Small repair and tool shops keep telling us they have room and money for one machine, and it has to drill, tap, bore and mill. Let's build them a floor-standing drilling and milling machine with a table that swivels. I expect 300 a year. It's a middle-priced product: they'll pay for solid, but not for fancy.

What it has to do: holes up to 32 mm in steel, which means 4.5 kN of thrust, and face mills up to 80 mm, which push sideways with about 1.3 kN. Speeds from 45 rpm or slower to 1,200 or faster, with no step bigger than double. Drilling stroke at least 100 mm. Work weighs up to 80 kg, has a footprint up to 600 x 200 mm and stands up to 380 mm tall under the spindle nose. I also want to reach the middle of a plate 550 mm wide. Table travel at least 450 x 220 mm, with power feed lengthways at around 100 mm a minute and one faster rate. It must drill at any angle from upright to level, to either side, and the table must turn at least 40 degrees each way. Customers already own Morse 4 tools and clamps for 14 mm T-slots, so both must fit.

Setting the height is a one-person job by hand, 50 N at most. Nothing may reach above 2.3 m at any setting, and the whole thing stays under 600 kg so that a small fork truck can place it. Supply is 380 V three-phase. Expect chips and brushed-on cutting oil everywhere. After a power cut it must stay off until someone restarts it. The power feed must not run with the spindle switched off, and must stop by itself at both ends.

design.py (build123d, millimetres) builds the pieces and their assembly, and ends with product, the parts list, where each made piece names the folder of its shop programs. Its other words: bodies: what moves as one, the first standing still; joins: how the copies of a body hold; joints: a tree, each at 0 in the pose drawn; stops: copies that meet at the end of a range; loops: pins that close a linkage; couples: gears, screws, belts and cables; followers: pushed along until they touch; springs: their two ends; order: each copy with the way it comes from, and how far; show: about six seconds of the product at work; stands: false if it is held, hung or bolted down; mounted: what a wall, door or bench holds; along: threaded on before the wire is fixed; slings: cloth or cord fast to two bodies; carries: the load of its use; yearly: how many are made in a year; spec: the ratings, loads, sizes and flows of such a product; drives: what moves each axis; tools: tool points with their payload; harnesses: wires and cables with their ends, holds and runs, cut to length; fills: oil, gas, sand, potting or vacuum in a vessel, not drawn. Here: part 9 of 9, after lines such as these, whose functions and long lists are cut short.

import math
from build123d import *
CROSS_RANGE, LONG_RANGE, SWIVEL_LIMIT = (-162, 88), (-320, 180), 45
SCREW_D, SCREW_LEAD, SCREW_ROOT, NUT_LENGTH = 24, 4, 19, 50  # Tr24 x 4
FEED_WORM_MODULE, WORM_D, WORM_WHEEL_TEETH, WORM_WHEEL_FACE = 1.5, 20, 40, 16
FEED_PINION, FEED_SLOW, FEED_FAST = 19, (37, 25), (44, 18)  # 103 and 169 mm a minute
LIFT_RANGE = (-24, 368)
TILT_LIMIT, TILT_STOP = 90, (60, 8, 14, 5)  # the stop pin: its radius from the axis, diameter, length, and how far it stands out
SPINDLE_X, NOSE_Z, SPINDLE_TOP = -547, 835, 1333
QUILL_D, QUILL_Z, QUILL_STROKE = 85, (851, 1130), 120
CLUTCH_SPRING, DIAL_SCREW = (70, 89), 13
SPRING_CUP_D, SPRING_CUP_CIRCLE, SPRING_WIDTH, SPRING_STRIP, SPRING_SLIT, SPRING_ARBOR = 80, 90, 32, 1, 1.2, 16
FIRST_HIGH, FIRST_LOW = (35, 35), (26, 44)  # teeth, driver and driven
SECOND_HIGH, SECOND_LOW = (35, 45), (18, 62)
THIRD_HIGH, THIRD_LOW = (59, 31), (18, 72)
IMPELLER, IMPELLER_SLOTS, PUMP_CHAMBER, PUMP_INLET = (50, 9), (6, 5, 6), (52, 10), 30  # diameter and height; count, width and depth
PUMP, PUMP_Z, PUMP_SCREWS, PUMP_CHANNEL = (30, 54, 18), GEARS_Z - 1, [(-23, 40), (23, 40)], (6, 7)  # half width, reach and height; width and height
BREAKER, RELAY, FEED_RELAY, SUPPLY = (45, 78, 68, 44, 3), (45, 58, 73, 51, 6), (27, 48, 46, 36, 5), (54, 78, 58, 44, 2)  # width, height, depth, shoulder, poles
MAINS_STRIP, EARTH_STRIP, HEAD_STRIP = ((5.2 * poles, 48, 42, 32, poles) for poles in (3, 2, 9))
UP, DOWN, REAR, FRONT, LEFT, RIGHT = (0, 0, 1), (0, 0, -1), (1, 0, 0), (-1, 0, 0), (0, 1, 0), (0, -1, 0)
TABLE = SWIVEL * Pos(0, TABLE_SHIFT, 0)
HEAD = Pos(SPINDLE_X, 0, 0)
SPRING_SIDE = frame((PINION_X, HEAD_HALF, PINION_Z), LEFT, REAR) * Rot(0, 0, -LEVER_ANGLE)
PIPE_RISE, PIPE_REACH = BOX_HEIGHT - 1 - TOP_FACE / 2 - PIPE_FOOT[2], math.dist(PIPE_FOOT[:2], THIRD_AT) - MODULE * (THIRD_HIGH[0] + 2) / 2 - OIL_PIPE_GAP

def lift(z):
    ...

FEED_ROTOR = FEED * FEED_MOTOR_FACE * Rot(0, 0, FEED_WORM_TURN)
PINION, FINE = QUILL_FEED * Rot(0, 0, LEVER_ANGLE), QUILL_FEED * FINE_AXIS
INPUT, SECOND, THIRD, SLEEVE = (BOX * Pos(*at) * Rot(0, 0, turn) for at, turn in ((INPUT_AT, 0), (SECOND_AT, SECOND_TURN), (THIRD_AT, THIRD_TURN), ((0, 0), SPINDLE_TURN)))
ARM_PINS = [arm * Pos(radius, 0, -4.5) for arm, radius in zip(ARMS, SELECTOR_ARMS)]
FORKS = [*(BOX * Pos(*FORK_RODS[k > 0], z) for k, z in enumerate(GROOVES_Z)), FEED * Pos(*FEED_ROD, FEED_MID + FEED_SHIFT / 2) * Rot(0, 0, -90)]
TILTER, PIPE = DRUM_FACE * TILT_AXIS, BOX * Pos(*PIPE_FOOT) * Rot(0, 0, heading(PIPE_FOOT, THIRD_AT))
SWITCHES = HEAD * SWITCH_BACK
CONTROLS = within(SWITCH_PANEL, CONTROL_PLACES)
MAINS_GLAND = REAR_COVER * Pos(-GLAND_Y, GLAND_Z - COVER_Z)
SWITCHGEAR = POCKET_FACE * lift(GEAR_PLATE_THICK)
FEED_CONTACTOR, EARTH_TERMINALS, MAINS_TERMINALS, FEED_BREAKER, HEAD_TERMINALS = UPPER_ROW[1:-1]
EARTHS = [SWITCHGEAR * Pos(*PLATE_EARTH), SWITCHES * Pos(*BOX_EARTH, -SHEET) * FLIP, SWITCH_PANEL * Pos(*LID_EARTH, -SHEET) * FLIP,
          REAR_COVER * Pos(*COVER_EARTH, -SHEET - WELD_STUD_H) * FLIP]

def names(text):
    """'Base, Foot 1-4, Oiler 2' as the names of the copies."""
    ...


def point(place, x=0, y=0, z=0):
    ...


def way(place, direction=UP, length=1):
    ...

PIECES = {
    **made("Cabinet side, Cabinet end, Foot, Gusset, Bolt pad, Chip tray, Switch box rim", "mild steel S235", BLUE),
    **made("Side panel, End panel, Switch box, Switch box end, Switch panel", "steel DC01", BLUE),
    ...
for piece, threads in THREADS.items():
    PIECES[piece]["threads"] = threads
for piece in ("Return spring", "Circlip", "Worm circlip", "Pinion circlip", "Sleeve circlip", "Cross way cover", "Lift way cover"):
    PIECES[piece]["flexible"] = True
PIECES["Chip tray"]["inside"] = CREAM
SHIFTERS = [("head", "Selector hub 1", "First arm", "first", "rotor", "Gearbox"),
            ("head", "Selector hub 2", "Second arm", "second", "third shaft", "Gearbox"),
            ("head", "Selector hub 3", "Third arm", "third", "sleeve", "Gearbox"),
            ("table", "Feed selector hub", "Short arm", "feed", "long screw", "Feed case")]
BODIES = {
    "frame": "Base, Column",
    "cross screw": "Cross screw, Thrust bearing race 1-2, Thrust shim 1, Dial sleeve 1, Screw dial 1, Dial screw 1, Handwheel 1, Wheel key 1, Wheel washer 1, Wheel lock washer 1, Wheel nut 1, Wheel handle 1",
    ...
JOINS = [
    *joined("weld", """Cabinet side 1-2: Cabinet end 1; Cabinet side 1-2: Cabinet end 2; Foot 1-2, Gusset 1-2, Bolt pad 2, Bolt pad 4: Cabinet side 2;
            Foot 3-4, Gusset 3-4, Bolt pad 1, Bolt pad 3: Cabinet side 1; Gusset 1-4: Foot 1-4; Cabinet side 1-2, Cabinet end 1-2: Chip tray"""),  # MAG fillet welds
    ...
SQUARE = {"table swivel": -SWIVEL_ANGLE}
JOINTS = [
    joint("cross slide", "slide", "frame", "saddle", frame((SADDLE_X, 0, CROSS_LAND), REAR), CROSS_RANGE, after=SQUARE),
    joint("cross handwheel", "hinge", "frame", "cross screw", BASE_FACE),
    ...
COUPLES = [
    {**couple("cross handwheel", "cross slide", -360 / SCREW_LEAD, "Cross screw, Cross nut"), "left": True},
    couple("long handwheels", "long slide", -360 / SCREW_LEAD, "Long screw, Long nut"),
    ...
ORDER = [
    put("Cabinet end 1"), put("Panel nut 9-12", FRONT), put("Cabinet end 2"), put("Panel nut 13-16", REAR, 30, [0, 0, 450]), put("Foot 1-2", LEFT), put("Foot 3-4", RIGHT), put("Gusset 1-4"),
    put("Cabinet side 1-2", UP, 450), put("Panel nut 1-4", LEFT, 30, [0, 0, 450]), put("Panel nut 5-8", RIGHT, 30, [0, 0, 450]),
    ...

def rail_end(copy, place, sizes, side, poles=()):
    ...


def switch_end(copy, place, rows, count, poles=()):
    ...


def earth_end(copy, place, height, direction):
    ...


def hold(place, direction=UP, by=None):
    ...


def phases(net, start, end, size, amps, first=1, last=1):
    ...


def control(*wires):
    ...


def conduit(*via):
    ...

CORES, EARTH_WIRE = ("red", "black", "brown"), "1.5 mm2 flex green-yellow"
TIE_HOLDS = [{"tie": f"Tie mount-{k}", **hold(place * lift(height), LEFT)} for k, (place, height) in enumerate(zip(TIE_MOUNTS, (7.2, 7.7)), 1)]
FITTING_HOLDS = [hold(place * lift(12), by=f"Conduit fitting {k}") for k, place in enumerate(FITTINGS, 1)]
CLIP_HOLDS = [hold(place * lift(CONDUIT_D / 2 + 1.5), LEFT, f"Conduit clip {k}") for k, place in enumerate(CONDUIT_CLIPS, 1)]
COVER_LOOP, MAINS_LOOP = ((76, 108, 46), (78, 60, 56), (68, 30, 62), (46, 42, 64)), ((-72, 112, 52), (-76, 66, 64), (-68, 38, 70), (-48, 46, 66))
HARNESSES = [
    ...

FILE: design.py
    {"name": "Head conduit", "after": "Earth nut-4",
     "ends": {"x2": rail_end("Head terminals", HEAD_TERMINALS, HEAD_STRIP, 1), "q2": rail_end("Feed breaker", FEED_BREAKER, BREAKER, 1),
              "pe": earth_end("Earth screw 1", EARTHS[1], 4.7, DOWN), "lid": earth_end("Earth screw 2", EARTHS[2], 4.7, RIGHT),
              "feed": switch_end("Cam switch contacts 1", CONTROLS[0], [-12, 12, 0], 3), "spindle": switch_end("Cam switch contacts 2", CONTROLS[1], [12, 0], 3),
              **{name: switch_end(f"{name.capitalize()} contacts", place, [0], 2, poles) for name, place, poles in zip(("start", "off", "stop"), CONTROLS[2:], ([1, 2], [2], [1]))}},
     "holds": {"cover": FITTING_HOLDS[0], "box": FITTING_HOLDS[1], **{f"clip{k}": clip for k, clip in enumerate(CLIP_HOLDS[:-1], 1)},
               "tie": TIE_HOLDS[0], "buttons": hold(SWITCHES * Pos(45, 28, -45), FRONT)},
     # loops behind the rear cover let it be drawn off and turned aside
     "runs": [{"via": ["x2", 300, *(point(SWITCHGEAR, *at) for at in ((54, 122, 26), *COVER_LOOP)), "cover"], "cover": "sleeve"},
              ["q2", 340, *(point(SWITCHGEAR, *at) for at in ((15, 128, 40), (54, 126, 38), *COVER_LOOP)), "cover"],
              ["box", 128, point(SWITCHES, 0, -32, -38), point(SWITCHES, -36, -36, -24), "pe"], ["box", 150, "spindle"], ["box", 140, "feed"], ["box", 95, "tie", 50, "buttons"], ["tie", 148, "lid"],
              *(["buttons", length, name] for name, length in (("start", 70), ("off", 70), ("stop", 115))),
              conduit("cover", 544, [60, 45, 1095], [70, 62, 1027], [70, 85, 930], [43, 112, 850], [-10, 142, 790], [-68, 142, 785], "clip1",
                      139, "clip2", 139, "clip3", 142, [-95, 141, 1215],
                      "clip4", 700, [-260, 190, 1270], [-330, 290, 1200], [-360, 290, 1090], [-420, 200, 1060], "box")],
     "wires": [*phases("K", "x2", "spindle", "1.5 mm2 flex", 4.7), *phases("K", "spindle", "feed", "0.75 mm2 flex", 0.62), *phases("F", "feed", "q2", "0.75 mm2 flex", 0.62, 4),
               ["PE", "x2.4", "pe.1", EARTH_WIRE], ["PE", "pe.1", "lid.1", EARTH_WIRE],
               *control("24V x2.5 stop.1", "READY off.2 start.1", "READY start.1 x2.6", "RUN start.2 x2.7",
                        "RUN start.2 spindle.5", "TURNS spindle.4 feed.8", "TURNS spindle.6 feed.8", "LEFT feed.7 x2.8", "RIGHT feed.9 x2.9")]},
    {"name": "Mains lead", "after": "Earth nut-4",
     "ends": {"supply": {"by": "open", "at": [130, 75, 940], "out": [-0.63, -0.77, 0.1], "row": list(UP), "pitch": 8}, "outer": {"by": "strip", "at": [62, -8, 958], "along": [0.4, 0.9, -0.1]},
              "inner": {"by": "strip", **hold(MAINS_GLAND * lift(-14))}, "x1": rail_end("Mains terminals", MAINS_TERMINALS, MAINS_STRIP, 1),
              "xe": rail_end("Earth terminals", EARTH_TERMINALS, EARTH_STRIP, 1, [1])},
     "holds": {"gland": hold(MAINS_GLAND * lift(10), by="Mains gland"), "down": {"at": [50, -52, 1075], "along": [0, -0.3, -1]},
               "round": {"at": [40, -12, 957], "along": list(LEFT)}, "over": {"at": [34, -44, 1068], "along": [0, -0.5, -1]}},
     "runs": [{"via": ["x1", 270, *(point(SWITCHGEAR, *at) for at in ((-42, 122, 28), *MAINS_LOOP)), "inner"], "cover": "sleeve"},
              ["xe", 320, *(point(SWITCHGEAR, *at) for at in ((-54, 128, 36), *MAINS_LOOP)), "inner"],  # the earth core is the longest, and lets go last
              ["inner", 24, "gland"], ["outer", 115, "supply"],
              # the spare length hangs in a coil, bound where its two turns lie together
              ["gland", 77, "down"], {"via": ["down", 145, [46, -58, 995], "round"], "cover": "ties"}, ["round", 225, [40, 29, 1025], [36, -8, 1093], "over"],
              {"via": ["over", 145, [52, -46, 985], "outer"], "cover": "ties"}],
     "cables": [{"kind": "4x1.5 flex cable", "d": 8, "from": "outer", "to": "inner",
                 "cores": [*([f"L{k}", str(k), str(k), colour, 4.7] for k, colour in enumerate(CORES, 1)), ["PE", "4", "4", "green-yellow", 0]]}],
     "wires": [*phases("L", "supply", "outer", "1.5 mm2", 4.7), *phases("L", "inner", "x1", "1.5 mm2", 4.7), ["PE", "supply.4", "outer.4", EARTH_WIRE], ["PE", "inner.4", "xe.1", EARTH_WIRE]]},
]

SPINDLE_RATIO = math.prod(driven / driver for driver, driven in (FIRST_HIGH, SECOND_HIGH, THIRD_LOW))  # 183 rpm, as the selectors stand
FEED_RATIO = WORM_WHEEL_TEETH * FEED_SLOW[1] / FEED_PINION

product = {
    "name": "Gear-head drilling and milling machine",
    "yearly": 300,
    "pieces": PIECES,
    "bodies": {body: names(text) for body, text in BODIES.items()},
    "joins": JOINS,
    "joints": JOINTS,
    "couples": COUPLES,
    "loops": [{"type": "slot", "between": [f"{row[3]} fork", f"selector {k}"], "at": point(place), "axis": way(place), "along": way(fork, REAR)}
              for k, (row, place, fork) in enumerate(zip(SHIFTERS, ARM_PINS, FORKS), 1)],
    "followers": [
        *({"joint": f"detent {k}", "between": names(f"Detent ball {k}, {row[5]}"), "toward": -1} for k, row in enumerate(SHIFTERS, 1)),
        *({"joint": f"limit {k}", "between": names(f"Limit plunger {k}, Table dog {k}"), "toward": 1} for k in (1, 2)),
        {"joint": "clutch cone", "between": names("Clutch bearing needles, Clutch bearing washer 2"), "toward": 1},
    ],
    "stops": [
        *({"joint": "cross slide", "at": end, "between": names("Cross nut, Base")} for end in CROSS_RANGE),
        *({"joint": "long slide", "at": end, "between": names(f"Table dog {k}, Stop block")} for k, end in enumerate(LONG_RANGE, 1)),
        *({"joint": "head lift", "at": end, "between": names("Lift nut, Column")} for end in LIFT_RANGE),
        *({"joint": "head tilt", "at": end, "between": names("Tilt stop pin, Head slide")} for end in (-TILT_LIMIT, TILT_LIMIT)),
        {"joint": "quill", "at": 0, "between": names("Quill buffer, Head body")},
        {"joint": "quill", "at": QUILL_STROKE, "between": names("Depth nut 1, Head body")},
    ],
    "springs": [
        {"copy": "Return spring-1", "from": ["head", point(HEAD * SPRING_SIDE, SPRING_CUP_D / 2, 0, SPRING_WIDTH / 2)], "to": ["pinion", point(HEAD * SPRING_SIDE, -6, 0, SPRING_WIDTH / 2)]},
        {"copy": "Clutch spring-1", "from": ["clutch wheel", point(PINION, z=CLUTCH_SPRING[0])], "to": ["feed hub", point(PINION, z=CLUTCH_SPRING[1])]},
    ],
    "slings": [["Cross way cover-1", "saddle", "frame"], ["Lift way cover-1", "slide", "frame"]],  # bellows, screwed to both
    "drives": [
        # 15.2 N m at 940 rpm through three spur stages, 94% efficient
        {"joint": "spindle", "by": names("Spindle motor, Spindle motor shaft"), "rated": round(15.2 * 0.94 * SPINDLE_RATIO), "peak": round(2 * 15.2 * 0.94 * SPINDLE_RATIO),
         "speed": round(6 * 940 / SPINDLE_RATIO), "brake": False},
        # the 8 N m that the worm wheel's overload clutch passes, through two spur stages and the screw, 25% efficient
        {"joint": "long slide", "by": names("Feed motor, Feed motor shaft"), "rated": 3900, "peak": 4000, "speed": round(1350 / 60 / FEED_RATIO * SCREW_LEAD, 2), "brake": False},
    ],
    "tools": [{"on": "Table-1", "at": point(TABLE), "payload_kg": 100}, {"on": "Spindle-1", "at": [SPINDLE_X, 0, NOSE_Z], "payload_kg": 5}],
    "carries": [{"on": ["Table-1"], "newtons": 1000}],
    "fills": [{"in": "Gearbox-1", "of": "mineral oil", "litres": 4}, {"in": "Feed case-1", "of": "mineral oil", "litres": 0.4}],
    "stands": False,
    "mounted": names("Foot 1-4"),
    "harnesses": HARNESSES,
    "order": ORDER,
    "show": [
        {"move": {"head lift": 200, **SQUARE}, "seconds": 1.5},
        {"move": {"cross slide": -100, "long slide": -200, "spindle": 360}, "seconds": 1},
        {"move": {"quill": QUILL_STROKE, "spindle": 1080}, "seconds": 1, "steady": True},
        {"move": {"quill": 0, "spindle": 1800}, "seconds": 0.8, "steady": True},
        {"move": {"long slide": 150, "cross slide": 30, "spindle": 2880}, "seconds": 1.5, "steady": True},
        {"move": {"head tilt": 45}, "seconds": 1},
    ],
    "spec": {
        "grams": 500000,
        "volts": 380, "watts": 1680, "size": [None, None, 1685],
        "work": [{"drive": "feed levers", "by": "arm", "out": "quill", "travel": QUILL_STROKE, "newtons": 1500}],  # 140 N on a knob; the largest drills are fed by the fine feed
        "loads": [{"on": "Spindle-1", "newtons": 5000, "way": list(UP), "at": [SPINDLE_X, 0, NOSE_Z]},  # a drill of 38 in steel, fed 0.1 a turn
                  {"on": "Spindle-1", "newtons": 1500, "way": list(LEFT), "at": [SPINDLE_X, 0, NOSE_Z]}],  # a face mill of 100 at the rated torque
        "flows": [{"of": "mineral oil", "bar": 0.02, "in": point(INPUT, PUMP_INLET / 2 - 2.5, 0, PUMP_Z + PUMP[2] - 2), "out": point(PIPE, PIPE_REACH - 2, 0, PIPE_RISE), "bore": 4}],
        "mates": [["Spindle-1", "MT4 socket"], ["Table-1", "T-slot 14"], ["Gearbox lid-1", "IEC 100 B5 input"], ["Feed case-1", "IEC 63 B5 input", point(FEED_ROTOR), way(FEED_ROTOR)]],
    },
}
